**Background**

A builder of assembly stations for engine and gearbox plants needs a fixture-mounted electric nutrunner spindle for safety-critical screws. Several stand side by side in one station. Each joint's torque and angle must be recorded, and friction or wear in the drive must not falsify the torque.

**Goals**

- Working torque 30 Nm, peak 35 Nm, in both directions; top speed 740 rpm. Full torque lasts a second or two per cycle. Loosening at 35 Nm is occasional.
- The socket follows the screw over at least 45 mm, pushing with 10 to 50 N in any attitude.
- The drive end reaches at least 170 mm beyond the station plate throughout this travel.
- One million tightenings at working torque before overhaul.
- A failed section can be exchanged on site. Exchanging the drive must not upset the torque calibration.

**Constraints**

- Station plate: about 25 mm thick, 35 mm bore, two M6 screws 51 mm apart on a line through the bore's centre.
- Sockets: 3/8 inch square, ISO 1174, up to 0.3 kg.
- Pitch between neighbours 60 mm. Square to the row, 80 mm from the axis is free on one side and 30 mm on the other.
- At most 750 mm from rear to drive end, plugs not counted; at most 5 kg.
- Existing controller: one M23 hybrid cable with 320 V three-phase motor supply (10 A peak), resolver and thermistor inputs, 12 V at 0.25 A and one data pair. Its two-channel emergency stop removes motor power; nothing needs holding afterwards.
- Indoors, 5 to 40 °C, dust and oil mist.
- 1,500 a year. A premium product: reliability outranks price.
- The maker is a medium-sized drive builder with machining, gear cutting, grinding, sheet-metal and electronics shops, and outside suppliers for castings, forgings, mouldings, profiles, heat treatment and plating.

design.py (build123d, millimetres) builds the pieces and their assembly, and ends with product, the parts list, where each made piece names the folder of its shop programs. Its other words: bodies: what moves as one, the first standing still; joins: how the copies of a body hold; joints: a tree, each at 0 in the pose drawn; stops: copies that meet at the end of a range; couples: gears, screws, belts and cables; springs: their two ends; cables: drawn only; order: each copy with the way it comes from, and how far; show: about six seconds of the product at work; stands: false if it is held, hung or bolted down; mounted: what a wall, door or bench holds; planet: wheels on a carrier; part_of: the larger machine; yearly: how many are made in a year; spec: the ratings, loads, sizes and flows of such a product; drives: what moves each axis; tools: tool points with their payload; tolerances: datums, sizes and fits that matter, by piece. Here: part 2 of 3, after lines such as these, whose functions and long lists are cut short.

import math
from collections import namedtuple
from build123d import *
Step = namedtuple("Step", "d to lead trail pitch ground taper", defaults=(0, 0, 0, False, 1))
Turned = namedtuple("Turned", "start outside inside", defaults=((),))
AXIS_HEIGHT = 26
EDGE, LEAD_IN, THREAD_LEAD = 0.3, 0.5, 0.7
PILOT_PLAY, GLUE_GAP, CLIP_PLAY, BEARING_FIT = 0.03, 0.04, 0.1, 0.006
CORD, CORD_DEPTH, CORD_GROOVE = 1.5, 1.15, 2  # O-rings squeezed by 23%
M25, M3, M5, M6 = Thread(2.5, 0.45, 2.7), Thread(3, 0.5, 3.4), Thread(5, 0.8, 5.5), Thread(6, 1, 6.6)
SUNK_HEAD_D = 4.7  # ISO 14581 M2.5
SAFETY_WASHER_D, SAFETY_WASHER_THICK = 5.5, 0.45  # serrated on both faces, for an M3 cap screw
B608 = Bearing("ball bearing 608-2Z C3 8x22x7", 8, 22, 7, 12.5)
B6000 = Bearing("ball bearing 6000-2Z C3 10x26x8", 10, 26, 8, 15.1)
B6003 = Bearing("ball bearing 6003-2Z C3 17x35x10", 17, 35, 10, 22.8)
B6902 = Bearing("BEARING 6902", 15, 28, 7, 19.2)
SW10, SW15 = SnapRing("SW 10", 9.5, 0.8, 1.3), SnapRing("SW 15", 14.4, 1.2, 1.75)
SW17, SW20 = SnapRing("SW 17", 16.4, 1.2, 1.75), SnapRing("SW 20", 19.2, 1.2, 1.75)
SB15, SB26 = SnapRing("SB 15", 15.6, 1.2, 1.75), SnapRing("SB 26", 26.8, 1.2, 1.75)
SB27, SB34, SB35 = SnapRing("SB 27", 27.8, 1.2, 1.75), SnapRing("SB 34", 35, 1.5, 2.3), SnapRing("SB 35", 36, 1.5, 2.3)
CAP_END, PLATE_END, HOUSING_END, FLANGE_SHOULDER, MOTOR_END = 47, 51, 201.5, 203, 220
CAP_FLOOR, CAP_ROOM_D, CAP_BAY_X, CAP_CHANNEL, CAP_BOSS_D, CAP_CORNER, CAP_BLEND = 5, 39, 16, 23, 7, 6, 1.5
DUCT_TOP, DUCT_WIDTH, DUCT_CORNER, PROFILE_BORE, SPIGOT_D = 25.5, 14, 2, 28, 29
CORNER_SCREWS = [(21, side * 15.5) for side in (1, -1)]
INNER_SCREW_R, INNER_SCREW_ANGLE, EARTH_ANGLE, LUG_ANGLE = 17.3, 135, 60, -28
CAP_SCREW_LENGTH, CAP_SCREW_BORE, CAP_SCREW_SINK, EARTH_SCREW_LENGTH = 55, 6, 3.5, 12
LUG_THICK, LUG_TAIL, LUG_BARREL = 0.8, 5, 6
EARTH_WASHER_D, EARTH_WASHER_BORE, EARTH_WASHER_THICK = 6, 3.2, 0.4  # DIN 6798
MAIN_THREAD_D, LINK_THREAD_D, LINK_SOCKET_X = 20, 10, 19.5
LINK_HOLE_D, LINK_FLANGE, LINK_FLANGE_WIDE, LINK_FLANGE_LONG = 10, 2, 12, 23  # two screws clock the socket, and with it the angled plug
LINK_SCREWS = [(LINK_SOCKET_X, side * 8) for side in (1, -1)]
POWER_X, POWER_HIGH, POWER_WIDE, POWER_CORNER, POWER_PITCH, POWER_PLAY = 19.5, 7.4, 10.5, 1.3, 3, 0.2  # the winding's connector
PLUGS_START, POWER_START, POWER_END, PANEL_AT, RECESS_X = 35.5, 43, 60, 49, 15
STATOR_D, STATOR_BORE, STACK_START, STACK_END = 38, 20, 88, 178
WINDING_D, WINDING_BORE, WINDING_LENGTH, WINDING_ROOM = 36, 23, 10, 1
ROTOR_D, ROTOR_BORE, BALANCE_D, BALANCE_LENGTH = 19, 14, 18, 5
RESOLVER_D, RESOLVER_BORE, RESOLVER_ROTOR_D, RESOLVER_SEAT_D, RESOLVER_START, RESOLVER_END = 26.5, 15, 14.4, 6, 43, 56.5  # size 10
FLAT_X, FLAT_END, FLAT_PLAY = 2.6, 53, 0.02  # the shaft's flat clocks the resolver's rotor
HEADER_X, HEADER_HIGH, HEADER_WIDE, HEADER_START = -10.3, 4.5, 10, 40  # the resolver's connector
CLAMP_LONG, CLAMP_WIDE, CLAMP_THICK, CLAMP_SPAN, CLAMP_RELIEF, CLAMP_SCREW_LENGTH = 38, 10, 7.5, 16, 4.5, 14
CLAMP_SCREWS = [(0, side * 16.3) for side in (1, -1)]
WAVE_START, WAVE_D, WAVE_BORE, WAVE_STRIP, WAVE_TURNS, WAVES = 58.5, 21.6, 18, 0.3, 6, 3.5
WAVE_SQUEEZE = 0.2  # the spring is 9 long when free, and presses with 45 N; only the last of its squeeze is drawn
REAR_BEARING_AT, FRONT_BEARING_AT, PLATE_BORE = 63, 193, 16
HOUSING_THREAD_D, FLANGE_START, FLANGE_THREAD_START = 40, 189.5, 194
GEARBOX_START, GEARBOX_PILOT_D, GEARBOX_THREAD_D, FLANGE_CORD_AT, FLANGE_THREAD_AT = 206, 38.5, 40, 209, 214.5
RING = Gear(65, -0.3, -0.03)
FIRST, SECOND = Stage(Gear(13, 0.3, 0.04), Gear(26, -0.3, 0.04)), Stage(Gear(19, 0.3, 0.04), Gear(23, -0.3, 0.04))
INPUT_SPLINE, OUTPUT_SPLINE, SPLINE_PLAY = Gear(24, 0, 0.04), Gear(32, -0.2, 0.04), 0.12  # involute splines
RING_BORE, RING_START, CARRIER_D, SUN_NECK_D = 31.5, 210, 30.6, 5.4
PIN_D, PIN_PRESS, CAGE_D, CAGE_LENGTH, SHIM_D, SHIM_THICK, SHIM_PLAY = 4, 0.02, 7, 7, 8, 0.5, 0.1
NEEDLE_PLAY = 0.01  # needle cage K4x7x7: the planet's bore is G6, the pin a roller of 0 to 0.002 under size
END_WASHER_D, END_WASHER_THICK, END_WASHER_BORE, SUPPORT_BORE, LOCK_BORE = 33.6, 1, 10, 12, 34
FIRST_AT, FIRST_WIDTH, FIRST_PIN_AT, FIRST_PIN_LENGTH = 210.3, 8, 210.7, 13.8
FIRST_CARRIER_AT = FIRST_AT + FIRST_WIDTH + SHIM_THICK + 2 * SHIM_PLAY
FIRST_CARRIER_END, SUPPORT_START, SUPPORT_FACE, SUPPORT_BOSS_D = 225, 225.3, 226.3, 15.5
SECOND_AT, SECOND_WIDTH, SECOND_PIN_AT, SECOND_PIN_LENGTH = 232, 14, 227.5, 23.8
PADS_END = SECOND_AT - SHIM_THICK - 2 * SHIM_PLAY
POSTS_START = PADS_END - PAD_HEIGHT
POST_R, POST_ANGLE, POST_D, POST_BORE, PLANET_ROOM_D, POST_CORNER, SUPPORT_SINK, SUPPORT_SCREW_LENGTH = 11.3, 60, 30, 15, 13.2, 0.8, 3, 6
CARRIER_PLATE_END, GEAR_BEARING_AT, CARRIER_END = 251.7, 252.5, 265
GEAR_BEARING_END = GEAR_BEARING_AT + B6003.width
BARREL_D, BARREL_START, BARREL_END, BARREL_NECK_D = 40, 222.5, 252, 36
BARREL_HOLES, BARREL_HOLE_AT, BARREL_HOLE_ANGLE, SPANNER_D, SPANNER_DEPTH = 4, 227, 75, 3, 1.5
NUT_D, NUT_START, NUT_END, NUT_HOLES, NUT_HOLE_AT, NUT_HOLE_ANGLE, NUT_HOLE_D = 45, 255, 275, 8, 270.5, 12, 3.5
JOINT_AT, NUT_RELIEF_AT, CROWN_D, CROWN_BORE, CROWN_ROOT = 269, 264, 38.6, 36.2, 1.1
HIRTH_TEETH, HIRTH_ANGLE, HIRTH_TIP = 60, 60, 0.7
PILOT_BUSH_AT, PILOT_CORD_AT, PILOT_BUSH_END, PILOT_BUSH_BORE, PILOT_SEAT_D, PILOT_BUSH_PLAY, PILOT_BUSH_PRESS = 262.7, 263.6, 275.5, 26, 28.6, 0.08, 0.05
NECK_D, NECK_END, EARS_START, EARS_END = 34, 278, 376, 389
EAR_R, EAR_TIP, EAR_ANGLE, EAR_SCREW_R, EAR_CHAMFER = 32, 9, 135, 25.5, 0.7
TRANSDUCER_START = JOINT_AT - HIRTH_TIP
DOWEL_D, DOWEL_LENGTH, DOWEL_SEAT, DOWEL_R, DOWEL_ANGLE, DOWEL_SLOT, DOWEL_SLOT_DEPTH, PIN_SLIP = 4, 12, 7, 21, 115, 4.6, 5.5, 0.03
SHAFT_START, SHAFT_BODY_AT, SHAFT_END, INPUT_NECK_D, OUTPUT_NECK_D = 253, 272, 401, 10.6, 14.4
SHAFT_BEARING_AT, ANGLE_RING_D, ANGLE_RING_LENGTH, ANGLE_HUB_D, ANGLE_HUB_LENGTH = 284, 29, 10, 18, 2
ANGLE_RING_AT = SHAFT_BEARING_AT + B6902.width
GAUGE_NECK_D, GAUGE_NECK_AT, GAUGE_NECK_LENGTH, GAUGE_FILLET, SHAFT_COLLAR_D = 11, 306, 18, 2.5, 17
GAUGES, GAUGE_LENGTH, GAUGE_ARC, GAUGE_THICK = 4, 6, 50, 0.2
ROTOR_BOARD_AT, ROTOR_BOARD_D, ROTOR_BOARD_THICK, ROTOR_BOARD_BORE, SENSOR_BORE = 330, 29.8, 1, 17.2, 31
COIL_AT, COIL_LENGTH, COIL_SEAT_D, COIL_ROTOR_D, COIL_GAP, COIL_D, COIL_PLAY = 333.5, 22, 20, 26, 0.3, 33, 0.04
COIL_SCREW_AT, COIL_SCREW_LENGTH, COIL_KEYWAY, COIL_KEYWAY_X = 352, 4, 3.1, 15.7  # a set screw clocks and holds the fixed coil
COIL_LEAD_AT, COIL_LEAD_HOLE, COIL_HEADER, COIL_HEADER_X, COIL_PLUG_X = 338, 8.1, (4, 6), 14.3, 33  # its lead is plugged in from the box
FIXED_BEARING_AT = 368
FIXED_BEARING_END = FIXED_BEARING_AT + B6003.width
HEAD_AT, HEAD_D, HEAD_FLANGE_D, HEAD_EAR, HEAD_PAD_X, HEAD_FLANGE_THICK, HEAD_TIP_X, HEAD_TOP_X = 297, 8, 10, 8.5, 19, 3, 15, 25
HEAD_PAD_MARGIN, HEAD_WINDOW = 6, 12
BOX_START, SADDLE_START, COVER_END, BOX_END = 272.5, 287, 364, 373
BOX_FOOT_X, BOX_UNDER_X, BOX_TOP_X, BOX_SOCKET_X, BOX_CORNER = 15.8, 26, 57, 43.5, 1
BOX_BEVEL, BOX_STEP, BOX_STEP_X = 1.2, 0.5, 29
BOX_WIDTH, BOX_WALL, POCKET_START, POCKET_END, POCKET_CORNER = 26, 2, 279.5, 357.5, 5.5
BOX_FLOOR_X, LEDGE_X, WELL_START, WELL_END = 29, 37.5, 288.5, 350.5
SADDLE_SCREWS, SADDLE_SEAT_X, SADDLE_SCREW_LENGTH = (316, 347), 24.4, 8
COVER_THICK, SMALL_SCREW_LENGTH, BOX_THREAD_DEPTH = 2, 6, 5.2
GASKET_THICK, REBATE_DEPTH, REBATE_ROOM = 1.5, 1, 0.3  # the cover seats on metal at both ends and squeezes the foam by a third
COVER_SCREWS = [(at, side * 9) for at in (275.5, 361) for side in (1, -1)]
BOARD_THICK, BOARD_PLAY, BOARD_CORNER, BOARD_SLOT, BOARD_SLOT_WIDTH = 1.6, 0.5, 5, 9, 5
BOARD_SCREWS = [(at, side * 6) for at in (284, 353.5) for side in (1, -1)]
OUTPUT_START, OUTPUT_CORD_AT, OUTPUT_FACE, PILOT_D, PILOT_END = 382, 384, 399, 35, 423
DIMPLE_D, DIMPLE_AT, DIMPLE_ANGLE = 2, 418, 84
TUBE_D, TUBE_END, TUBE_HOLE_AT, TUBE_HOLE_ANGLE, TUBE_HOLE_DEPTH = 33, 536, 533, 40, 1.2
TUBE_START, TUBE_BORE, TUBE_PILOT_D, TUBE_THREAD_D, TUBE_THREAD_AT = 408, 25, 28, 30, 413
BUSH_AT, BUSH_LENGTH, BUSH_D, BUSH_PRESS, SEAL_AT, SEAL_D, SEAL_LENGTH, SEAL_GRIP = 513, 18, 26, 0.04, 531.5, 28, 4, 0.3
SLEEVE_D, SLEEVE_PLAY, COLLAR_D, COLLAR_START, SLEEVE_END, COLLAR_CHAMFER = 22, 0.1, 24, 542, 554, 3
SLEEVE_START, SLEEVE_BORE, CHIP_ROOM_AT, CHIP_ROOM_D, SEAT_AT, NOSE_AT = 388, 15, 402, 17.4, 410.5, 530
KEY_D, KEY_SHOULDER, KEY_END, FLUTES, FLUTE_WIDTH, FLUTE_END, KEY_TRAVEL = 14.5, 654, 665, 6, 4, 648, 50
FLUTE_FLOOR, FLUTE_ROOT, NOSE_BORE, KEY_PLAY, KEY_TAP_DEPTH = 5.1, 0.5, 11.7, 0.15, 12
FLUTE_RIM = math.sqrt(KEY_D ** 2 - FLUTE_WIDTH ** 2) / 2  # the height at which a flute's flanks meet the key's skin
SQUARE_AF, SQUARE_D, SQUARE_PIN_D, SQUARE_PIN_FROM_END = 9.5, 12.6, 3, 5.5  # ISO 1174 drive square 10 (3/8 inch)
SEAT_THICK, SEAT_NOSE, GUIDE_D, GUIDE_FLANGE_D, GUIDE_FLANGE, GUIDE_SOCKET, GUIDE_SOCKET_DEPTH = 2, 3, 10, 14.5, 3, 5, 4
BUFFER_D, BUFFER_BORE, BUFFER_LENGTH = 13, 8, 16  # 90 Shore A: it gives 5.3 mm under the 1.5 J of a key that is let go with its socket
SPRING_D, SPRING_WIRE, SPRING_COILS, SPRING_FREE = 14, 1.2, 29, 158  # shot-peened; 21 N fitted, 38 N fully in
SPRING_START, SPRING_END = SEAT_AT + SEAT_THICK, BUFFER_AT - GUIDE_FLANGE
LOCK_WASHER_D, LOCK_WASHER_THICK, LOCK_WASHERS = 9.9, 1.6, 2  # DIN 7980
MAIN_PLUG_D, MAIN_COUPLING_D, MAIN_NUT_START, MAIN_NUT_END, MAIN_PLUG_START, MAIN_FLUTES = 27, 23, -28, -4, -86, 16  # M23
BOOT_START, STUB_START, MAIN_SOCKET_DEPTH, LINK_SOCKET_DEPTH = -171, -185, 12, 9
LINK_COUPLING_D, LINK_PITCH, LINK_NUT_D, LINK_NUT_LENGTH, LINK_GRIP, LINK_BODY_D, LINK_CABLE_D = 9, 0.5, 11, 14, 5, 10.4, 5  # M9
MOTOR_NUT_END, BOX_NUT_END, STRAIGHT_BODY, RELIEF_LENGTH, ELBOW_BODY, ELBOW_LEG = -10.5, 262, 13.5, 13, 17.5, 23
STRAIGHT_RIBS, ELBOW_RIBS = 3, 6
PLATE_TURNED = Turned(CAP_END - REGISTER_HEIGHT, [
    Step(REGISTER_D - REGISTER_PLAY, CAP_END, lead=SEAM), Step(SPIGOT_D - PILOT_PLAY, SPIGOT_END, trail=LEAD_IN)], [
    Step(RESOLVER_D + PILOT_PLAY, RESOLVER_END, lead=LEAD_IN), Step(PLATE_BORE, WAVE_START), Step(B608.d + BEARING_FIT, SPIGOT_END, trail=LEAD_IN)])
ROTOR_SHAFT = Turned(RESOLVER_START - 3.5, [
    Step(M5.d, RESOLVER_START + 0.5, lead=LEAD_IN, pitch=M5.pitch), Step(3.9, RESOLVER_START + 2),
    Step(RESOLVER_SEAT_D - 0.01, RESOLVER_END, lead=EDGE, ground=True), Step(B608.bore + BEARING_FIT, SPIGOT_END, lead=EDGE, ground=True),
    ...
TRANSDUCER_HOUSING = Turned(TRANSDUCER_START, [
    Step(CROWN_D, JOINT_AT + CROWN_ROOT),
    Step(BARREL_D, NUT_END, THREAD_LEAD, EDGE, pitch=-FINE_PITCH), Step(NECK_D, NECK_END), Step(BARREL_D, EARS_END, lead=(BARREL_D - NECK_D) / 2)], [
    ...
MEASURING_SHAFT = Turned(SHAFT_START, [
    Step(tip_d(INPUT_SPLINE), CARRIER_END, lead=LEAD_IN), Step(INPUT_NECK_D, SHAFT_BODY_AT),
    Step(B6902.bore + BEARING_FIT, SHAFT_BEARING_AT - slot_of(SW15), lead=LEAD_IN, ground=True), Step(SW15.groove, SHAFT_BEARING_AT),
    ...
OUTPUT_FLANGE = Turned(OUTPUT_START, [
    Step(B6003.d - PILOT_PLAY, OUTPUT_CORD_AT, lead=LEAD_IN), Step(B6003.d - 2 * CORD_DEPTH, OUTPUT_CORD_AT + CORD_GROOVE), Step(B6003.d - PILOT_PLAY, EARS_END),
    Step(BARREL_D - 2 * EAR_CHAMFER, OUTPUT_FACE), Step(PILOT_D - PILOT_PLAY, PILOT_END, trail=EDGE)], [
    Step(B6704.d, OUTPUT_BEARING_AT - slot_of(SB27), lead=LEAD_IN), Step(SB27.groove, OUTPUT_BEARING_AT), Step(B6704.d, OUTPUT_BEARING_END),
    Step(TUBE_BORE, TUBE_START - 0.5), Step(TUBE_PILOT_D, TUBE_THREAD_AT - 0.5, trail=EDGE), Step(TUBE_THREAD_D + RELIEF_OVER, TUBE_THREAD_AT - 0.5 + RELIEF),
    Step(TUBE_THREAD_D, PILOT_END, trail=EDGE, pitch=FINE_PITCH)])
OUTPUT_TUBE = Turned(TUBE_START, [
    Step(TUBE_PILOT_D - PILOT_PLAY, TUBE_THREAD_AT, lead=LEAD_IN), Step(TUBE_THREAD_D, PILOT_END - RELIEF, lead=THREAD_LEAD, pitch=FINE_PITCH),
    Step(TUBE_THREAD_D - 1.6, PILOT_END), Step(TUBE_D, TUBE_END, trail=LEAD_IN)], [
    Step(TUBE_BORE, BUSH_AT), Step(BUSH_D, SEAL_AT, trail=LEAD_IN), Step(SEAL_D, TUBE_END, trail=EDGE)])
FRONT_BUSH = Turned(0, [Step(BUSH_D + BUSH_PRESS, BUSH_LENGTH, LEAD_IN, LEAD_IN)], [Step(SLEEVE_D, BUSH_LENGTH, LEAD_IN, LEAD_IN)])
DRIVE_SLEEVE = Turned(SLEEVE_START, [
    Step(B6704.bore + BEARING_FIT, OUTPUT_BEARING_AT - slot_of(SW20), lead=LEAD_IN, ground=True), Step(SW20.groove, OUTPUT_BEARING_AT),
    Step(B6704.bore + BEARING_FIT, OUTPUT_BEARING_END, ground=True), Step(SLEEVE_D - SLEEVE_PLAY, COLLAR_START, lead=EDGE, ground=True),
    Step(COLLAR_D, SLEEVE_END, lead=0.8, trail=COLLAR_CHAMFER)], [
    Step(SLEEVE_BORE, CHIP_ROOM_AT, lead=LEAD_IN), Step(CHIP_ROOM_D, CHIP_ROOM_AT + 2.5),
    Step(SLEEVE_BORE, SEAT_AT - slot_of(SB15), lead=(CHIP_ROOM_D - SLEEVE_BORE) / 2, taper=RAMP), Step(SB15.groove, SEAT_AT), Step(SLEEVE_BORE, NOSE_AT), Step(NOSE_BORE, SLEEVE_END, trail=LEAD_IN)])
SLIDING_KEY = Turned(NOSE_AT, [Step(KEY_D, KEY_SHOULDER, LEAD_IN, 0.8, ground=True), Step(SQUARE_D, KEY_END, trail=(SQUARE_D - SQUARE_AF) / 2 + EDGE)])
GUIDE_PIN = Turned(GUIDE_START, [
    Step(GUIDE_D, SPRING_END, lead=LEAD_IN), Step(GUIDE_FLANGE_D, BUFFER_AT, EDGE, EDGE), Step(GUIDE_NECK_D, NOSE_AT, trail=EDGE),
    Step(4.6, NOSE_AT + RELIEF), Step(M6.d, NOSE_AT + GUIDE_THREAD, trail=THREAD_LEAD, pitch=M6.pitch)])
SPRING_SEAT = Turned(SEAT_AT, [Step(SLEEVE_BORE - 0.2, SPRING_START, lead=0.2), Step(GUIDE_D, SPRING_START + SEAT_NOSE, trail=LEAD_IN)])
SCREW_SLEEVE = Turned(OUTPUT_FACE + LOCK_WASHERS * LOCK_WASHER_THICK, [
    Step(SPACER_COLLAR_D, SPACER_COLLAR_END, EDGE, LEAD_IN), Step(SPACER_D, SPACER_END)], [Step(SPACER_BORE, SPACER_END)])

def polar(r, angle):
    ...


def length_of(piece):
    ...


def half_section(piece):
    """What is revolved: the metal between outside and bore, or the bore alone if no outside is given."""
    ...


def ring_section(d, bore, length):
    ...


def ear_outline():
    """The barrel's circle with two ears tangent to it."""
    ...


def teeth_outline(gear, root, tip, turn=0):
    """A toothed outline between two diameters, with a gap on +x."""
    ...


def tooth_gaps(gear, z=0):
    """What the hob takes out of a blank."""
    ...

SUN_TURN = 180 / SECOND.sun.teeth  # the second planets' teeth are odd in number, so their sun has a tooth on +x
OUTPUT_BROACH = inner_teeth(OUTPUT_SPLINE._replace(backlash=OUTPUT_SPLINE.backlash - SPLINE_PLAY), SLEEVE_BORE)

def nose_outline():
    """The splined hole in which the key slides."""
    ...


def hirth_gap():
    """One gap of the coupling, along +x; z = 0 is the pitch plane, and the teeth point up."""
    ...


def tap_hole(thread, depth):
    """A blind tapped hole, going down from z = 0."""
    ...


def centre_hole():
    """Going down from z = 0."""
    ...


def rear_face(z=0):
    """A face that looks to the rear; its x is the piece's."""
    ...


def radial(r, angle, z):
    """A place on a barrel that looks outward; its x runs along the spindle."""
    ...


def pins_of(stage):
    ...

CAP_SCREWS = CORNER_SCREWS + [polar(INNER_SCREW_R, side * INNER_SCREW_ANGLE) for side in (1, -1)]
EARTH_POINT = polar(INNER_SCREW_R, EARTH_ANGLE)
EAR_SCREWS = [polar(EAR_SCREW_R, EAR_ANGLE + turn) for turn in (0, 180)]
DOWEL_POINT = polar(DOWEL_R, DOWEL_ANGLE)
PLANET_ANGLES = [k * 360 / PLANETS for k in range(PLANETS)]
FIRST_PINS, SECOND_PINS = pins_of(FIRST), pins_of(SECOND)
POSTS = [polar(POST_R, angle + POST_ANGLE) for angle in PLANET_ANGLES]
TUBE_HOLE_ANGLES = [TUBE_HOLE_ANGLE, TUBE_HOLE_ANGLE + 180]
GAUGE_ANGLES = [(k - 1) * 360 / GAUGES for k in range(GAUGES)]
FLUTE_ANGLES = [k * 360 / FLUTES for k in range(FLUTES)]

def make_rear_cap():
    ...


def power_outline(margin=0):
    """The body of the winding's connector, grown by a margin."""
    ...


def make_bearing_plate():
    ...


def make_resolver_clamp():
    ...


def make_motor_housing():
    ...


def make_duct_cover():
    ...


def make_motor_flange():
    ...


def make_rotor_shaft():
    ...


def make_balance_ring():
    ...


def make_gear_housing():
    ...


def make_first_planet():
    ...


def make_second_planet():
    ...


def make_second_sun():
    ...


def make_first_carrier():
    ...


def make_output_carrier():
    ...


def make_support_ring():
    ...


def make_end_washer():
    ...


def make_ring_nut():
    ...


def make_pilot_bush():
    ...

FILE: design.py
def make_transducer_housing():
    start, wall = TRANSDUCER_START, BARREL_D / 2 - B6902.d / 2 + 1
    with BuildPart() as housing:
        extrude(Pos(0, 0, EARS_START - start) * ear_outline(), EARS_END - EARS_START)
        chamfer(housing.edges().group_by(Axis.Z)[-1], EAR_CHAMFER)
        chamfer(housing.edges().group_by(Axis.Z)[0], EDGE)
        revolve(half_section(Turned(start, [*TRANSDUCER_HOUSING.outside[:-1], TRANSDUCER_HOUSING.outside[-1]._replace(to=EARS_START + EDGE)])), Axis.Z)
        revolve(half_section(TRANSDUCER_HOUSING._replace(outside=())), Axis.Z, mode=Mode.SUBTRACT)
        with Locations(EAR_SCREWS):
            Hole(M6.d / 2)
        with Locations((*DOWEL_POINT, EARS_END - start)):
            Hole((DOWEL_D - PIN_PRESS) / 2, DOWEL_SEAT)
        with BuildSketch(radial(HEAD_PAD_X, 0, HEAD_AT + HEAD_EAR / 2 - start)):
            Rectangle(HEAD_EAR + 2 * HEAD_PAD_MARGIN, BARREL_D)
        extrude(amount=BARREL_D / 2, mode=Mode.SUBTRACT)
        for at, d in [(HEAD_AT, HEAD_D + 0.1), (HEAD_AT + HEAD_EAR, M3.d), (COIL_LEAD_AT, COIL_LEAD_HOLE), *[(at, M3.d) for at in (*SADDLE_SCREWS, COIL_SCREW_AT)]]:
            with Locations(radial(BARREL_D / 2, 0, at - start)):
                Hole(d / 2, wall)
        with Locations(rear_face(JOINT_AT - start)), PolarLocations(0, HIRTH_TEETH, start_angle=180 / HIRTH_TEETH):
            add(hirth_gap(), mode=Mode.SUBTRACT)
    return housing.part


INPUT_TEETH = (0, CARRIER_END - SHAFT_START)
OUTPUT_TEETH = (MEASURING_SHAFT.outside[-2].to - SHAFT_START, length_of(MEASURING_SHAFT))


def make_measuring_shaft():
    with BuildPart() as shaft:
        revolve(half_section(MEASURING_SHAFT), Axis.Z)
        with BuildSketch(Plane.XZ) as neck:
            with Locations((GAUGE_NECK_D / 2, GAUGE_NECK_AT + GAUGE_NECK_LENGTH / 2 - SHAFT_START)):
                RectangleRounded(SHAFT_COLLAR_D, GAUGE_NECK_LENGTH + 2 * GAUGE_FILLET, GAUGE_FILLET, align=(Align.MIN, Align.CENTER))
        revolve(neck.sketch, Axis.Z, mode=Mode.SUBTRACT)
        for spline, (z0, z1) in ((INPUT_SPLINE, INPUT_TEETH), (OUTPUT_SPLINE, OUTPUT_TEETH)):
            extrude(tooth_gaps(spline, z0), z1 - z0, mode=Mode.SUBTRACT)
        with Locations(rear_face(), (0, 0, length_of(MEASURING_SHAFT))):
            add(centre_hole(), mode=Mode.SUBTRACT)
    return shaft.part


def rotor_board_outline():
    with BuildSketch() as outline:
        Circle(ROTOR_BOARD_D / 2)
        Circle(ROTOR_BOARD_BORE / 2, mode=Mode.SUBTRACT)
    return outline.sketch


def make_rotor_board():
    with BuildPart() as board:
        extrude(rotor_board_outline(), ROTOR_BOARD_THICK)
    return board.part


# The box, its cover, gasket and board have x along the spindle from the box's rear face, and z away from the spindle.
def box_points(places):
    return [(at - BOX_START, y) for at, y in places]


def box_plan(start, end, inset, corner):
    with BuildSketch() as plan:
        with Locations(((start + end) / 2 - BOX_START, 0)):
            RectangleRounded(end - start, BOX_WIDTH - 2 * inset, corner)
    return plan.sketch


def round_pocket(margin):
    """The pocket's outline, grown by a margin."""
    return box_plan(POCKET_START - margin, POCKET_END + margin, BOX_WALL - margin, POCKET_CORNER + margin)


def head_window():
    with BuildSketch() as window:
        with Locations((HEAD_AT + HEAD_EAR / 2 - BOX_START, 0)):
            SlotCenterToCenter(HEAD_EAR, HEAD_WINDOW)
    return window.sketch


def make_side_box():
    with BuildPart() as box:
        extrude(Pos(0, 0, BOX_FOOT_X) * box_plan(BOX_START, BOX_END, 0, BOX_CORNER), BOX_TOP_X - BOX_FOOT_X)
        Box(SADDLE_START - BOX_START, BOX_WIDTH, BOX_UNDER_X, align=(Align.MIN, Align.CENTER, Align.MIN), mode=Mode.SUBTRACT)
        with BuildSketch(Plane.XZ):
            with Locations((BOX_END - BOX_START, BOX_STEP_X)):
                Rectangle(2 * BOX_STEP, BOX_STEP_X, align=(Align.CENTER, Align.MAX))
            with Locations((0, BOX_UNDER_X), (BOX_END - BOX_START, BOX_TOP_X)):
                RegularPolygon(BOX_BEVEL, 4)
        extrude(amount=BOX_WIDTH, both=True, mode=Mode.SUBTRACT)
        with BuildSketch(Plane.YZ):
            Circle(BARREL_D / 2)
        extrude(amount=BOX_END - BOX_START, mode=Mode.SUBTRACT)
        extrude(Pos(0, 0, LEDGE_X) * round_pocket(0), BOX_TOP_X, mode=Mode.SUBTRACT)
        extrude(Pos(0, 0, BOX_TOP_X - REBATE_DEPTH) * round_pocket(BOX_WALL + REBATE_ROOM), REBATE_DEPTH, mode=Mode.SUBTRACT)
        extrude(Pos(0, 0, BOX_FLOOR_X) * box_plan(WELL_START, WELL_END, BOX_WALL, POCKET_CORNER), LEDGE_X - BOX_FLOOR_X, mode=Mode.SUBTRACT)
        extrude(head_window(), BOX_FLOOR_X, mode=Mode.SUBTRACT)
        with Locations((0, 0, BOX_FLOOR_X)):
            with Locations(box_points([(at, 0) for at in SADDLE_SCREWS])):
                CounterBoreHole(M3.clearance / 2, CAP_SCREW_BORE / 2, BOX_FLOOR_X - SADDLE_SEAT_X)
            with Locations(box_points([(COIL_LEAD_AT, 0)])):
                Hole(COIL_LEAD_HOLE / 2, BOX_FLOOR_X)
        for level, places in ((LEDGE_X, BOARD_SCREWS), (BOX_TOP_X, COVER_SCREWS)):
            with Locations((0, 0, level)), Locations(box_points(places)):
                add(tap_hole(M25, BOX_THREAD_DEPTH), mode=Mode.SUBTRACT)
        with Locations(Plane((0, 0, BOX_SOCKET_X), z_dir=(-1, 0, 0))):
            Hole(LINK_THREAD_D / 2, POCKET_START - BOX_START + 1)
    return box.part


def make_box_cover():
    with BuildPart() as cover:
        extrude(box_plan(BOX_START, COVER_END, 0, BOX_CORNER), COVER_THICK)
        with Locations((0, 0, COVER_THICK)), Locations(box_points(COVER_SCREWS)):
            CounterSinkHole(M25.clearance / 2, SUNK_HEAD_D / 2, counter_sink_angle=90)
    return cover.part


def make_box_gasket():
    with BuildPart() as gasket:
        with BuildSketch():
            add(round_pocket(BOX_WALL))
            add(round_pocket(0), mode=Mode.SUBTRACT)
        extrude(amount=GASKET_THICK)
    return gasket.part


def amplifier_outline():
    with BuildSketch() as outline:
        add(box_plan(POCKET_START + BOARD_PLAY, POCKET_END - BOARD_PLAY, BOX_WALL + BOARD_PLAY, BOARD_CORNER))
        with Locations(box_points([(HEAD_AT, 0), (COIL_LEAD_AT, 0)])):
            SlotOverall(BOARD_SLOT, BOARD_SLOT_WIDTH, rotation=90, mode=Mode.SUBTRACT)
    return outline.sketch


def make_amplifier_board():
    with BuildPart() as board:
        extrude(amplifier_outline(), BOARD_THICK)
        with Locations(box_points(BOARD_SCREWS)):
            Hole(M25.clearance / 2)
    return board.part


# ---------------------------------------------------------------- output
def dowel_slot():
    with BuildSketch() as slot:
        with Locations(DOWEL_POINT):
            SlotOverall(DOWEL_SLOT, DOWEL_D + PIN_SLIP, rotation=DOWEL_ANGLE)
    return slot.sketch


def make_output_flange():
    with BuildPart() as flange:
        extrude(Pos(0, 0, EARS_END - OUTPUT_START) * ear_outline(), OUTPUT_FACE - EARS_END)
        chamfer(flange.edges().group_by(Axis.Z)[0], EAR_CHAMFER)
        chamfer(flange.edges().group_by(Axis.Z)[-1], EDGE)
        revolve(half_section(OUTPUT_FLANGE._replace(inside=())), Axis.Z)
        revolve(half_section(OUTPUT_FLANGE._replace(outside=())), Axis.Z, mode=Mode.SUBTRACT)
        with Locations(EAR_SCREWS):
            Hole(M6.clearance / 2)
        extrude(Pos(0, 0, EARS_END - OUTPUT_START) * dowel_slot(), DOWEL_SLOT_DEPTH, mode=Mode.SUBTRACT)
        with Locations(radial(PILOT_D / 2, DIMPLE_ANGLE, DIMPLE_AT - OUTPUT_START)):
            Cone(0, DIMPLE_D / 2, 0.3 * DIMPLE_D, align=(Align.CENTER, Align.CENTER, Align.MAX), mode=Mode.SUBTRACT)
    return flange.part


def make_output_tube():
    with BuildPart() as tube:
        revolve(half_section(OUTPUT_TUBE), Axis.Z)
        with Locations([radial(TUBE_D / 2, angle, TUBE_HOLE_AT - TUBE_START) for angle in TUBE_HOLE_ANGLES]):
            Hole(SPANNER_D / 2, TUBE_HOLE_DEPTH)
    return tube.part


def make_front_bush():
    with BuildPart() as bush:
        revolve(half_section(FRONT_BUSH), Axis.Z)
    return bush.part


def make_drive_sleeve():
    with BuildPart() as sleeve:
        revolve(half_section(DRIVE_SLEEVE), Axis.Z)
        extrude(teeth_outline(*OUTPUT_BROACH), CHIP_ROOM_AT - SLEEVE_START, mode=Mode.SUBTRACT)
        extrude(Pos(0, 0, NOSE_AT - SLEEVE_START) * nose_outline(), SLEEVE_END - NOSE_AT, mode=Mode.SUBTRACT)
    return sleeve.part


def flute():
    """With round roots and a chamfered rim."""
    with BuildPart() as groove:
        with BuildSketch():
            SlotOverall(2 * (FLUTE_END - NOSE_AT), FLUTE_WIDTH)
        extrude(amount=FLUTE_RIM - EDGE - FLUTE_FLOOR)
        fillet(groove.edges().group_by(Axis.Z)[0], FLUTE_ROOT)
        extrude(groove.faces().sort_by(Axis.Z)[-1], KEY_D / 2 - FLUTE_RIM + 2 * EDGE, taper=-45)
    return groove.part


def make_sliding_key():
    with BuildPart() as key:
        revolve(half_section(SLIDING_KEY), Axis.Z)
        with Locations([radial(FLUTE_FLOOR, angle, 0) for angle in FLUTE_ANGLES]):
            add(flute(), mode=Mode.SUBTRACT)
        with BuildSketch(Plane.XY.offset(KEY_SHOULDER - NOSE_AT)):
            Circle(KEY_D)
            Rectangle(SQUARE_AF, SQUARE_AF, mode=Mode.SUBTRACT)
        extrude(amount=KEY_END - KEY_SHOULDER, mode=Mode.SUBTRACT)
        with Locations([radial(SQUARE_AF / 2, angle, KEY_END - SQUARE_PIN_FROM_END - NOSE_AT) for angle in (0, 180)]):
            CounterSinkHole(SQUARE_PIN_D / 2, SQUARE_PIN_D / 2 + EDGE, SQUARE_AF, counter_sink_angle=90)  # for the socket's pin
        with Locations(rear_face()):
            add(tap_hole(M6, KEY_TAP_DEPTH), mode=Mode.SUBTRACT)
    return key.part


def make_guide_pin():
    with BuildPart() as pin:
        revolve(half_section(GUIDE_PIN), Axis.Z)
        with BuildSketch():
            RegularPolygon(GUIDE_SOCKET / 2, 6, major_radius=False)
        extrude(amount=GUIDE_SOCKET_DEPTH, mode=Mode.SUBTRACT)
        with Locations(rear_face()):
            Hole(GUIDE_SOCKET / 2 + 0.05, GUIDE_SOCKET_DEPTH + 2)
    return pin.part


def make_spring_seat():
    with BuildPart() as seat:
        revolve(half_section(SPRING_SEAT), Axis.Z)
    return seat.part


def make_key_spring():
    with BuildPart() as spring:
        revolve(ring_section(SPRING_D, SPRING_D - 2 * SPRING_WIRE, SPRING_END - SPRING_START), Axis.Z)
    return spring.part


def make_buffer_ring():
    with BuildPart() as ring:
        revolve(ring_section(BUFFER_D, BUFFER_BORE, BUFFER_LENGTH), Axis.Z)
    return ring.part


def make_screw_sleeve():
    with BuildPart() as sleeve:
        revolve(half_section(SCREW_SLEEVE), Axis.Z)
    return sleeve.part


# ---------------------------------------------------------------- bought parts
def revolved(outside, inside=(), start=0):
    with BuildPart() as part:
        revolve(half_section(Turned(start, outside, inside)), Axis.Z)
    return part.part


def plain_ring(d, bore, length, edge=0):
    return revolved([Step(d, length, edge, edge)], [Step(bore, length, edge, edge)])


def inner_ring(bearing):
    return revolved([Step(bearing.land, bearing.width)], [Step(bearing.bore, bearing.width, EDGE, EDGE)])


def outer_ring(bearing):
    """With the balls and shields, which lie back from its faces."""
    land = bearing.d - (bearing.land - bearing.bore)
    return revolved([Step(bearing.d, bearing.width, EDGE, EDGE)], [Step(land, EDGE), Step(bearing.land + 0.1, bearing.width - EDGE), Step(land, bearing.width)])


def snap_ring(ring):
    d, bore = (ring.groove + 2 * ring.wide, ring.groove) if ring.name.startswith("SW") else (ring.groove, ring.groove - 2 * ring.wide)
    with BuildPart() as clip:
        revolve(ring_section(d, bore, ring.thick), Axis.Z, 335)
    return clip.part


def o_ring(middle_d):
    with BuildPart() as ring:
        Torus(middle_d / 2, CORD / 2)
    return ring.part


def cap_screw(thread, length):
    head_d, key = {2.5: (4.5, 2), 3: (5.5, 2.5), 6: (10, 5)}[thread.d]
    with BuildPart() as screw:
        revolve(Pos(0, 0, -length) * half_section(Turned(-length, [Step(thread.d, 0, lead=0.1 * thread.d), Step(head_d, thread.d, trail=0.08 * thread.d)])), Axis.Z)
        with BuildSketch(Plane.XY.offset(thread.d)):
            RegularPolygon(key / 2, 6, major_radius=False)
        extrude(amount=-0.55 * thread.d, mode=Mode.SUBTRACT)
    return screw.part


def sunk_screw():
    cone = (SUNK_HEAD_D - M25.d) / 2
    with BuildPart() as screw:
        revolve(Pos(0, 0, -SMALL_SCREW_LENGTH) * half_section(Turned(-SMALL_SCREW_LENGTH, [Step(M25.d, -cone, lead=EDGE), Step(SUNK_HEAD_D, 0, lead=cone)])), Axis.Z)
        with BuildSketch():
            RegularPolygon(1.1, 6)
        extrude(amount=-0.9, mode=Mode.SUBTRACT)
    return screw.part


def thin_nut():
    with BuildPart() as nut:
        with BuildSketch():
            RegularPolygon(4, 6, major_radius=False)
            Circle(M5.d / 2, mode=Mode.SUBTRACT)
        extrude(amount=2.5)
    return nut.part


def dowel(d, length):
    return revolved([Step(d, length, 0.1 * d, 0.1 * d)])


def wave_spring():
    """One strip, coiled so that the crests of each turn meet the troughs of the next."""
    halves, pitch = round(2 * WAVES), (REAR_BEARING_AT - WAVE_START + WAVE_SQUEEZE) / WAVE_TURNS
    peaks = [k // halves * pitch + k % 2 * (pitch - WAVE_STRIP - 0.02) for k in range(halves * WAVE_TURNS)]
    strip = [(180 / WAVES * (k + n / 6), low + (high - low) * math.sin(math.pi * n / 12) ** 2) for k, (low, high) in enumerate(zip(peaks, peaks[1:])) for n in range(6)]
    rims = [Edge.make_spline([Vector(*polar(d / 2, angle), z) for angle, z in strip]) for d in (WAVE_BORE, WAVE_D)]
    with BuildPart() as spring:
        add(Solid.extrude(Face.make_surface_from_curves(*rims), (0, 0, WAVE_STRIP)))
    return spring.part


def set_screw(length):
    with BuildPart() as screw:
        revolve(Pos(0, 0, -length) * half_section(Turned(-length, [Step(M3.d, 0, LEAD_IN, EDGE)])), Axis.Z)
        with BuildSketch():
            RegularPolygon(0.75, 6, major_radius=False)
        extrude(amount=-2, mode=Mode.SUBTRACT)
    return screw.part


def header_outline():
    with BuildSketch() as outline:
        with Locations((HEADER_X, 0)):
            RectangleRounded(HEADER_HIGH, HEADER_WIDE, LEAD_IN)
    return outline.sketch


def resolver_stator():
    with BuildPart() as ring:
        add(plain_ring(RESOLVER_D, RESOLVER_BORE, RESOLVER_END - RESOLVER_START, EDGE))
        extrude(header_outline(), HEADER_START - RESOLVER_START)
    return ring.part


def resolver_rotor():
    with BuildPart() as ring:
        add(plain_ring(RESOLVER_ROTOR_D, RESOLVER_SEAT_D, RESOLVER_END - RESOLVER_START, EDGE))
        with BuildSketch(Plane.XY.offset(EDGE)), Locations((FLAT_X + FLAT_PLAY, 0)):
            Rectangle(1, RESOLVER_SEAT_D, align=(Align.MIN, Align.CENTER))
        extrude(amount=FLAT_END - RESOLVER_START - 1)
    return ring.part


def resolver_plug():
    with BuildPart() as plug:
        extrude(header_outline(), HEADER_START - PLUGS_START)
    return plug.part


def power_socket():
    """It snaps into the bearing plate from the front: a flange on that side, and two barbs on its shroud."""
    panel, front, side = PANEL_AT - POWER_START, PLATE_END - POWER_START, POWER_WIDE / 2
    with BuildPart() as socket:
        extrude(power_outline(), POWER_END - POWER_START)
        with BuildSketch(Plane.XY.offset(front)), Locations((POWER_X, 0)):
            RectangleRounded(POWER_HIGH, DUCT_WIDTH - 1, POWER_CORNER)
        extrude(amount=1.5)
        with BuildSketch(Plane.YZ.offset(POWER_X)):
            Polygon((side, panel - 2), (side + 0.6, panel), (-side - 0.6, panel), (-side, panel - 2), align=None)
        extrude(amount=2, both=True)
        extrude(power_outline(-0.8), front, mode=Mode.SUBTRACT)
    return socket.part

def power_plug():
    """With its latch on +x."""
    body = POWER_START - PLUGS_START
    with BuildPart() as plug:
        extrude(power_outline(), body)
        extrude(power_outline(-0.9), PLATE_END - PLUGS_START - 0.5)
        with BuildSketch(Plane.XZ), Locations((POWER_X + POWER_HIGH / 2, 0)):
            Polygon((0, 3), (0.6, 3), (0.6, 0), (1.6, 0), (1.6, body + 3), (0.1, body + 3), (0.1, body + 2), (0.6, body + 2), (0.6, 5), (0, 5), align=None)
        extrude(amount=1.5, both=True)
    return plug.part


def stator():
    ends = (STACK_START - WINDING_LENGTH, STACK_START, STACK_END, STACK_END + WINDING_LENGTH)
    return revolved([Step(WINDING_D, ends[1], lead=1.5), Step(STATOR_D - GLUE_GAP, ends[2], lead=EDGE), Step(WINDING_D, ends[3], trail=1.5)],
                    [Step(WINDING_BORE, ends[1], lead=1.5), Step(STATOR_BORE, ends[2]), Step(WINDING_BORE, ends[3], trail=1.5)], ends[0])


def earth_lug():
    with BuildPart() as lug:
        with BuildSketch():
            SlotCenterPoint((LUG_TAIL / 2, 0), (0, 0), 5)
            Circle(M3.d / 2 + 0.1, mode=Mode.SUBTRACT)
        extrude(amount=LUG_THICK)
        with Locations((LUG_TAIL, 0)):
            Cylinder(1.5, LUG_BARREL, align=(Align.CENTER, Align.CENTER, Align.MIN))
    return lug.part


def strain_gauge(hand):
    """A foil whose grid runs at 45 degrees to the axis, right-handed (1) or left-handed (-1)."""
    with BuildPart() as gauge:
        revolve(ring_section(GAUGE_NECK_D + 2 * GAUGE_THICK, GAUGE_NECK_D, GAUGE_LENGTH), Axis.Z, GAUGE_ARC)
        with BuildSketch(radial(GAUGE_NECK_D / 2 + GAUGE_THICK / 4, GAUGE_ARC / 2, GAUGE_LENGTH / 3)):
            Rectangle(2.4, 1, rotation=-45 * hand)
        extrude(amount=GAUGE_THICK)
    return gauge.part


def angle_ring():
    return revolved([Step(ANGLE_HUB_D, ANGLE_HUB_LENGTH), Step(ANGLE_RING_D, ANGLE_RING_LENGTH)], [Step(B6902.bore + GLUE_GAP, ANGLE_RING_LENGTH, EDGE, EDGE)])


def fixed_coil():
    """With a keyway, and a sunk header for its lead."""
    with BuildPart() as coil:
        add(plain_ring(COIL_D, COIL_ROTOR_D + 2 * COIL_GAP, COIL_LENGTH, EDGE))
        with BuildSketch(radial(COIL_KEYWAY_X, 0, COIL_LENGTH / 2)):
            Rectangle(COIL_LENGTH, COIL_KEYWAY)
        with BuildSketch(radial(COIL_HEADER_X, 0, COIL_LEAD_AT - COIL_AT)):
            Rectangle(*[side + 0.1 for side in COIL_HEADER])
        extrude(amount=COIL_D / 2, mode=Mode.SUBTRACT)
    return coil.part


def coil_plug():
    with BuildPart() as plug:
        with BuildSketch():
            RectangleRounded(*COIL_HEADER, LEAD_IN)
        extrude(amount=COIL_PLUG_X - COIL_HEADER_X)
    return plug.part


def read_head():
    """z = 0 is the pad that it sits on."""
    with BuildPart() as head:
        revolve(Pos(0, 0, HEAD_TIP_X - HEAD_PAD_X) * half_section(Turned(HEAD_TIP_X, [Step(HEAD_D, HEAD_TOP_X, LEAD_IN, LEAD_IN)])), Axis.Z)
        with BuildSketch():
            SlotCenterPoint((HEAD_EAR / 2, 0), (0, 0), HEAD_FLANGE_D)
            with Locations((HEAD_EAR, 0)):
                Circle(M3.clearance / 2, mode=Mode.SUBTRACT)
        extrude(amount=HEAD_FLANGE_THICK)
    return head.part


def main_socket():
    """Its collar has two flats for a 24 mm spanner."""
    with BuildPart() as socket:
        add(revolved([Step(MAIN_COUPLING_D, -2.5, lead=LEAD_IN), Step(26, 0, lead=EDGE), Step(MAIN_THREAD_D, CAP_FLOOR + 1), Step(18, MAIN_SOCKET_DEPTH, trail=1)], start=-16))
        with BuildSketch():
            Rectangle(MAIN_PLUG_D, 24)
        extrude(amount=MAIN_SOCKET_DEPTH + 16, mode=Mode.INTERSECT)
    return socket.part


def main_plug():
    """Fluted coupling nut, body, and rear nut with three rings and two spanner flats."""
    grooves = [step for at in (-67, -63, -59, -55) for step in (Step(MAIN_PLUG_D, at), Step(MAIN_PLUG_D - 1, at + 0.8))]
    outside = [grooves[0]._replace(lead=1.5), *grooves[1:], Step(MAIN_PLUG_D - 0.6, MAIN_NUT_START - 1), Step(MAIN_PLUG_D - 2, MAIN_NUT_START), Step(MAIN_PLUG_D, MAIN_NUT_END, LEAD_IN, 1)]
    with BuildPart() as plug:
        revolve(half_section(Turned(MAIN_PLUG_START, outside)), Axis.Z)
        with BuildSketch(Plane.XY.offset(MAIN_NUT_START - MAIN_PLUG_START)):
            with PolarLocations(MAIN_PLUG_D / 2 + 1.4, MAIN_FLUTES):
                Circle(2)
        extrude(amount=MAIN_NUT_END - MAIN_NUT_START - 4, mode=Mode.SUBTRACT)
        with BuildSketch():
            with PolarLocations(MAIN_PLUG_D / 2, 2, start_angle=45):
                Rectangle(3, MAIN_PLUG_D)
        extrude(amount=11, mode=Mode.SUBTRACT)
        with Locations((0, 0, MAIN_NUT_END - MAIN_PLUG_START)):
            Hole(MAIN_COUPLING_D / 2, 12)
    return plug.part


def main_boot():
    length, stub = MAIN_PLUG_START - STUB_START, BOOT_START - STUB_START
    with BuildPart() as boot:
        with BuildSketch(Plane.XZ):
            with BuildLine():
                Polyline((11.5, length), (0, length), (0, 0), (6.5, 0), (6.5, stub), (8.2, stub))
                Spline((8.2, stub), (9, length - 50), (9.4, length - 25), (11.5, length))
            make_face()
        revolve(axis=Axis.Z)
    return boot.part


def motor_link_socket():
    start = MOTOR_NUT_END - LINK_GRIP
    with BuildPart() as socket:
        add(revolved([Step(LINK_COUPLING_D, 0, lead=EDGE), Step(LINK_HOLE_D - 0.1, CAP_FLOOR, trail=EDGE), Step(8, LINK_SOCKET_DEPTH)], start=start))
        with BuildSketch(Plane.XY.offset(-start)):
            SlotOverall(LINK_FLANGE_LONG, LINK_FLANGE_WIDE, rotation=90)
        extrude(amount=-LINK_FLANGE)
        with Locations(rear_face(-start - LINK_FLANGE)), Locations([(0, y) for _, y in LINK_SCREWS]):
            CounterSinkHole(M25.clearance / 2, SUNK_HEAD_D / 2, LINK_FLANGE, counter_sink_angle=90)
    return socket.part


def box_link_socket():
    start = BOX_NUT_END - LINK_GRIP
    with BuildPart() as socket:
        revolve(half_section(Turned(start, [Step(LINK_COUPLING_D, BOX_NUT_END, lead=EDGE), Step(12.5, BOX_START - 5.5, LEAD_IN, LEAD_IN), Step(11, BOX_START),
                                            Step(LINK_THREAD_D, POCKET_START), Step(8, BOX_START + LINK_SOCKET_DEPTH)])), Axis.Z)
        with BuildSketch(Plane.XY.offset(BOX_START - start)):
            RegularPolygon(6.5, 6, major_radius=False)
        extrude(amount=-3.5)
    return socket.part


def link_nut():
    """Two knurled bands."""
    with BuildPart() as nut:
        revolve(half_section(Turned(0, [Step(8.5, 1.5), Step(LINK_NUT_D - 0.6, 3.5, lead=EDGE), Step(LINK_NUT_D, 8.5), Step(LINK_NUT_D - 0.8, 10), Step(LINK_NUT_D, LINK_NUT_LENGTH, trail=EDGE)])), Axis.Z)
        with BuildSketch(Plane.XY.offset(3.5)):
            with PolarLocations(LINK_NUT_D / 2, 24):
                Rectangle(0.4, 0.4, rotation=45)
        extrude(amount=LINK_NUT_LENGTH, mode=Mode.SUBTRACT)
        with Locations((0, 0, LINK_NUT_LENGTH)):
            Hole(LINK_COUPLING_D / 2, LINK_GRIP)
    return nut.part


def bend_relief(ribs):
    """Ribs that grow from the cable to the plug's body."""
    pitch = RELIEF_LENGTH / ribs
    return [step for k in range(ribs) for step in (Step(8.6 + 1.8 * k / ribs, (k + 0.75) * pitch, EDGE, EDGE), Step(7.4 + 1.8 * k / ribs, (k + 1) * pitch))]


def straight_plug():
    return revolved([*bend_relief(STRAIGHT_RIBS), Step(LINK_BODY_D, RELIEF_LENGTH + STRAIGHT_BODY, lead=0.8)])


def angled_plug():
    """z = 0 is the leg's middle; the leg points along +x."""
    with BuildPart() as plug:
        revolve(Pos(0, 0, -6) * half_section(Turned(-6, [Step(LINK_BODY_D, ELBOW_BODY, lead=1.5)])), Axis.Z)
        with Locations(Plane((ELBOW_LEG, 0, 0), z_dir=(-1, 0, 0))):
            add(revolved([*bend_relief(ELBOW_RIBS), Step(LINK_BODY_D - 0.4, ELBOW_LEG)]))
    return plug.part


def lock_washer():
    with BuildPart() as washer:
        revolve(half_section(Turned(0, [Step(LOCK_WASHER_D, LOCK_WASHER_THICK, EDGE, EDGE)], [Step(6.1, LOCK_WASHER_THICK)])), Axis.Z, 352)
    return washer.part


def lip_seal():
    return revolved([Step(SEAL_D, SEAL_LENGTH, lead=EDGE)], [Step(SLEEVE_D + 1.5, SEAL_LENGTH - 1.5), Step(SLEEVE_D - SLEEVE_PLAY - SEAL_GRIP, SEAL_LENGTH, EDGE, LEAD_IN)])


# ---------------------------------------------------------------- places
def point(station, x=0, y=0):
    return [station, x, AXIS_HEIGHT + y]


def at(station, x=0, y=0, turn=0):
    """For a piece whose z runs forward along the spindle."""
    return Plane(point(station, x, y), x_dir=(0, 1, 0), z_dir=(1, 0, 0)).location * Rot(0, 0, turn)


def behind(station, x=0, y=0):
    """For a screw that goes in from the rear."""
    return Plane(point(station, x, y), x_dir=(0, 1, 0), z_dir=(-1, 0, 0)).location


def beside(station, x, y=0):
    """For what lies on the box's side, x from the axis."""
    return Plane(point(station, x, y), x_dir=(1, 0, 0), z_dir=(0, 1, 0)).location


def planet_places(stage, station):
    """Each planet in mesh, as it has rolled round the ring from +x."""
    return [at(station, *pin, 180 / stage.planet.teeth + angle * (1 - RING.teeth / stage.planet.teeth)) for pin, angle in zip(pins_of(stage), PLANET_ANGLES)]


ELBOW_AT = MOTOR_NUT_END - LINK_NUT_LENGTH - ELBOW_BODY
STRAIGHT_AT = BOX_NUT_END - LINK_NUT_LENGTH - STRAIGHT_BODY - RELIEF_LENGTH
BOARD_TOP_X = LEDGE_X + BOARD_THICK
GAUGE_AT = GAUGE_NECK_AT + (GAUGE_NECK_LENGTH - GAUGE_LENGTH) / 2

if __name__ == "__main__":
    cap_bolt, small_screw, safety_washer = cap_screw(M3, CAP_SCREW_LENGTH), sunk_screw(), plain_ring(SAFETY_WASHER_D, EARTH_WASHER_BORE, SAFETY_WASHER_THICK)
    balance_ring, first_planet, second_planet, screw_sleeve = make_balance_ring(), make_first_planet(), make_second_planet(), make_screw_sleeve()
    cage, shim, nut = plain_ring(CAGE_D + NEEDLE_PLAY, PIN_D + NEEDLE_PLAY, CAGE_LENGTH), plain_ring(SHIM_D, PIN_D + 0.1, SHIM_THICK), link_nut()
    inner_6003, outer_6003, clip_17, cord_32 = inner_ring(B6003), outer_ring(B6003), snap_ring(SW17), o_ring(B6003.d - CORD_DEPTH)
    assembly = Compound(children=[
        at(0) * make_rear_cap(),  # Rear cap-1
        at(PLATE_TURNED.start) * make_bearing_plate(),  # Bearing plate-1
        at(PLATE_END) * make_motor_housing(),  # Motor housing-1
        at(HOUSING_END) * make_duct_cover(),  # Duct cover-1
        at(FLANGE_START) * make_motor_flange(),  # Motor flange-1
        *[behind(CAP_SCREW_SINK, *p) * safety_washer for p in CAP_SCREWS],  # Safety washer
        *[behind(CAP_SCREW_SINK - SAFETY_WASHER_THICK, *p) * cap_bolt for p in CAP_SCREWS],  # Cap screw
        *[at(FLANGE_SHOULDER, *p) * small_screw for p in CORNER_SCREWS],  # Cover screw
        at(STACK_START - WINDING_LENGTH) * stator(),  # Motor stator-1
        at(ROTOR_SHAFT.start) * make_rotor_shaft(),  # Rotor shaft-1
        at(STACK_START) * plain_ring(ROTOR_D, ROTOR_BORE, STACK_END - STACK_START),  # Magnet rotor-1
        *[at(s) * balance_ring for s in (STACK_START - BALANCE_LENGTH, STACK_END)],  # Balance ring
        at(REAR_BEARING_AT) * inner_ring(B608),  # Bearing 608 inner-1
        at(REAR_BEARING_AT) * outer_ring(B608),  # Bearing 608 outer-1
        at(WAVE_START) * wave_spring(),  # Wave spring-1
        at(FRONT_BEARING_AT) * inner_ring(B6000),  # Bearing 6000 inner-1
        at(FRONT_BEARING_AT) * outer_ring(B6000),  # Bearing 6000 outer-1
        at(FRONT_BEARING_AT - SB26.thick) * snap_ring(SB26),  # Bore ring 26-1
        at(FRONT_BEARING_AT + B6000.width) * snap_ring(SW10),  # Shaft ring 10-1
        at(RESOLVER_START) * resolver_stator(),  # Resolver stator-1
        at(RESOLVER_START) * resolver_rotor(),  # Resolver rotor-1
        behind(RESOLVER_START) * thin_nut(),  # Resolver nut-1
        at(RESOLVER_START - CLAMP_THICK) * make_resolver_clamp(),  # Resolver clamp-1
        *[behind(RESOLVER_START - CLAMP_THICK, *p) * cap_screw(M25, CLAMP_SCREW_LENGTH) for p in CLAMP_SCREWS],  # Clamp screw
        at(PLUGS_START) * resolver_plug(),  # Resolver plug-1
        at(POWER_START) * power_socket(),  # Power socket-1
        at(PLUGS_START) * power_plug(),  # Power plug-1
        behind(PLATE_TURNED.start, *EARTH_POINT) * Rot(0, 0, -LUG_ANGLE) * earth_lug(),  # Earth lug-1
        behind(PLATE_TURNED.start - LUG_THICK, *EARTH_POINT) * plain_ring(EARTH_WASHER_D, EARTH_WASHER_BORE, EARTH_WASHER_THICK),  # Earth lock washer-1
        behind(PLATE_TURNED.start - LUG_THICK - EARTH_WASHER_THICK, *EARTH_POINT) * cap_screw(M3, EARTH_SCREW_LENGTH),  # Earth screw-1
        at(-16) * main_socket(),  # Main socket-1
        at(MAIN_PLUG_START) * main_plug(),  # Main plug-1
        at(STUB_START) * main_boot(),  # Main plug boot-1
        at(MOTOR_NUT_END - LINK_GRIP, LINK_SOCKET_X) * motor_link_socket(),  # Motor link socket-1
        *[behind(-LINK_FLANGE, *p) * small_screw for p in LINK_SCREWS],  # Socket screw
        at(MOTOR_NUT_END - LINK_NUT_LENGTH, LINK_SOCKET_X) * nut,  # Angled plug nut-1
        at(ELBOW_AT, LINK_SOCKET_X) * angled_plug(),  # Angled plug-1
        at(FLANGE_CORD_AT + CORD_GROOVE / 2) * o_ring(GEARBOX_PILOT_D + CORD_DEPTH),  # O-ring 38-1
        at(GEARBOX_START) * make_gear_housing(),  # Gear housing-1
        at(RING_START - END_WASHER_THICK) * make_end_washer(),  # End washer-1
        at(RING_START - END_WASHER_THICK - SB34.thick) * snap_ring(SB34),  # Bore ring 34-1
        at(FIRST_CARRIER_AT) * make_first_carrier(),  # First carrier-1
        at(FIRST_CARRIER_AT, turn=SUN_TURN) * make_second_sun(),  # Second sun-1
        *[at(FIRST_PIN_AT, *p) * dowel(PIN_D, FIRST_PIN_LENGTH) for p in FIRST_PINS],  # First planet pin
        *[place * first_planet for place in planet_places(FIRST, FIRST_AT)],  # First planet
        *[at(FIRST_AT + (FIRST_WIDTH - CAGE_LENGTH) / 2, *p) * cage for p in FIRST_PINS],  # Needle cage
        *[at(FIRST_AT + FIRST_WIDTH + SHIM_PLAY, *p) * shim for p in FIRST_PINS],  # Thrust washer
        at(POSTS_START) * make_output_carrier(),  # Output carrier-1
        at(SUPPORT_START) * make_support_ring(),  # Support ring-1
        *[behind(SUPPORT_FACE + SUPPORT_SINK, *p) * cap_screw(M3, SUPPORT_SCREW_LENGTH) for p in POSTS],  # Carrier screw with thread lock
        *[at(SECOND_PIN_AT, *p) * dowel(PIN_D, SECOND_PIN_LENGTH) for p in SECOND_PINS],  # Second planet pin
        *[place * second_planet for place in planet_places(SECOND, SECOND_AT)],  # Second planet
        *[at(s, *p) * cage for s in (SECOND_AT, SECOND_AT + CAGE_LENGTH) for p in SECOND_PINS],  # Needle cage
        *[at(s, *p) * shim for s in (PADS_END + SHIM_PLAY, SECOND_AT + SECOND_WIDTH + SHIM_PLAY) for p in SECOND_PINS],  # Thrust washer
        *[at(s) * inner_6003 for s in (GEAR_BEARING_AT, FIXED_BEARING_AT)],  # Bearing 6003 inner
        *[at(s) * outer_6003 for s in (GEAR_BEARING_AT, FIXED_BEARING_AT)],  # Bearing 6003 outer
        *[at(s) * clip_17 for s in (GEAR_BEARING_END, FIXED_BEARING_END)],  # Shaft ring 17
        at(NUT_START) * make_ring_nut(),  # Ring nut-1
        at(TRANSDUCER_START) * make_transducer_housing(),  # Transducer housing-1
        *[at(s + CORD_GROOVE / 2) * cord_32 for s in (PILOT_CORD_AT, OUTPUT_CORD_AT)],  # O-ring 32
        at(PILOT_BUSH_AT) * make_pilot_bush(),  # Pilot bush-1
        at(EARS_END - DOWEL_SEAT, *DOWEL_POINT) * dowel(DOWEL_D, DOWEL_LENGTH),  # Flange dowel-1
        at(SHAFT_START) * make_measuring_shaft(),  # Measuring shaft-1
        at(SHAFT_BEARING_AT) * inner_ring(B6902),  # Bearing 6902 inner-1
        at(SHAFT_BEARING_AT) * outer_ring(B6902),  # Bearing 6902 outer-1
        at(SHAFT_BEARING_AT - SW15.thick) * snap_ring(SW15),  # Shaft ring 15-1
        at(FIXED_BEARING_END) * snap_ring(SB35),  # Bore ring 35-1
        at(ANGLE_RING_AT) * angle_ring(),  # Angle encoder ring-1
        beside(HEAD_AT, HEAD_PAD_X) * read_head(),  # Angle encoder head-1
        beside(HEAD_AT + HEAD_EAR, HEAD_PAD_X + HEAD_FLANGE_THICK) * cap_screw(M3, SMALL_SCREW_LENGTH),  # Head screw-1
        *[at(GAUGE_AT, turn=angle - GAUGE_ARC / 2) * strain_gauge(1) for angle in GAUGE_ANGLES[::2]],  # Strain gauge
        *[at(GAUGE_AT, turn=angle - GAUGE_ARC / 2) * strain_gauge(-1) for angle in GAUGE_ANGLES[1::2]],  # Left-hand strain gauge
        behind(ROTOR_BOARD_AT + ROTOR_BOARD_THICK) * make_rotor_board(),  # Rotor board-1
        at(COIL_AT) * plain_ring(COIL_ROTOR_D, COIL_SEAT_D, COIL_LENGTH, EDGE),  # Turning coil-1
        at(COIL_AT) * fixed_coil(),  # Fixed coil-1
        beside(COIL_SCREW_AT, COIL_KEYWAY_X + COIL_SCREW_LENGTH) * set_screw(COIL_SCREW_LENGTH),  # Coil screw-1
        beside(BOX_START, 0) * make_side_box(),  # Side box-1
        *[beside(s, SADDLE_SEAT_X) * safety_washer for s in SADDLE_SCREWS],  # Safety washer
        *[beside(s, SADDLE_SEAT_X + SAFETY_WASHER_THICK) * cap_screw(M3, SADDLE_SCREW_LENGTH) for s in SADDLE_SCREWS],  # Saddle screw
        beside(COIL_LEAD_AT, COIL_HEADER_X) * coil_plug(),  # Coil plug-1
        beside(BOX_START, LEDGE_X) * make_amplifier_board(),  # Amplifier board-1
        *[beside(s, BOARD_TOP_X, y) * cap_screw(M25, SMALL_SCREW_LENGTH) for s, y in BOARD_SCREWS],  # Board screw
        beside(BOX_START, BOX_TOP_X - REBATE_DEPTH) * make_box_gasket(),  # Box gasket-1
        beside(BOX_START, BOX_TOP_X) * make_box_cover(),  # Box cover-1
        *[beside(s, BOX_TOP_X + COVER_THICK, y) * small_screw for s, y in COVER_SCREWS],  # Cover screw
        at(BOX_NUT_END - LINK_GRIP, BOX_SOCKET_X) * box_link_socket(),  # Box link socket-1
        at(BOX_NUT_END - LINK_NUT_LENGTH, BOX_SOCKET_X) * nut,  # Straight plug nut-1
        at(STRAIGHT_AT, BOX_SOCKET_X) * straight_plug(),  # Straight plug-1
        at(OUTPUT_START) * make_output_flange(),  # Output flange-1
        at(TUBE_START) * make_output_tube(),  # Output tube-1
        at(BUSH_AT) * make_front_bush(),  # Front bush-1
        at(SEAL_AT) * lip_seal(),  # Lip seal-1
        at(SLEEVE_START) * make_drive_sleeve(),  # Drive sleeve-1
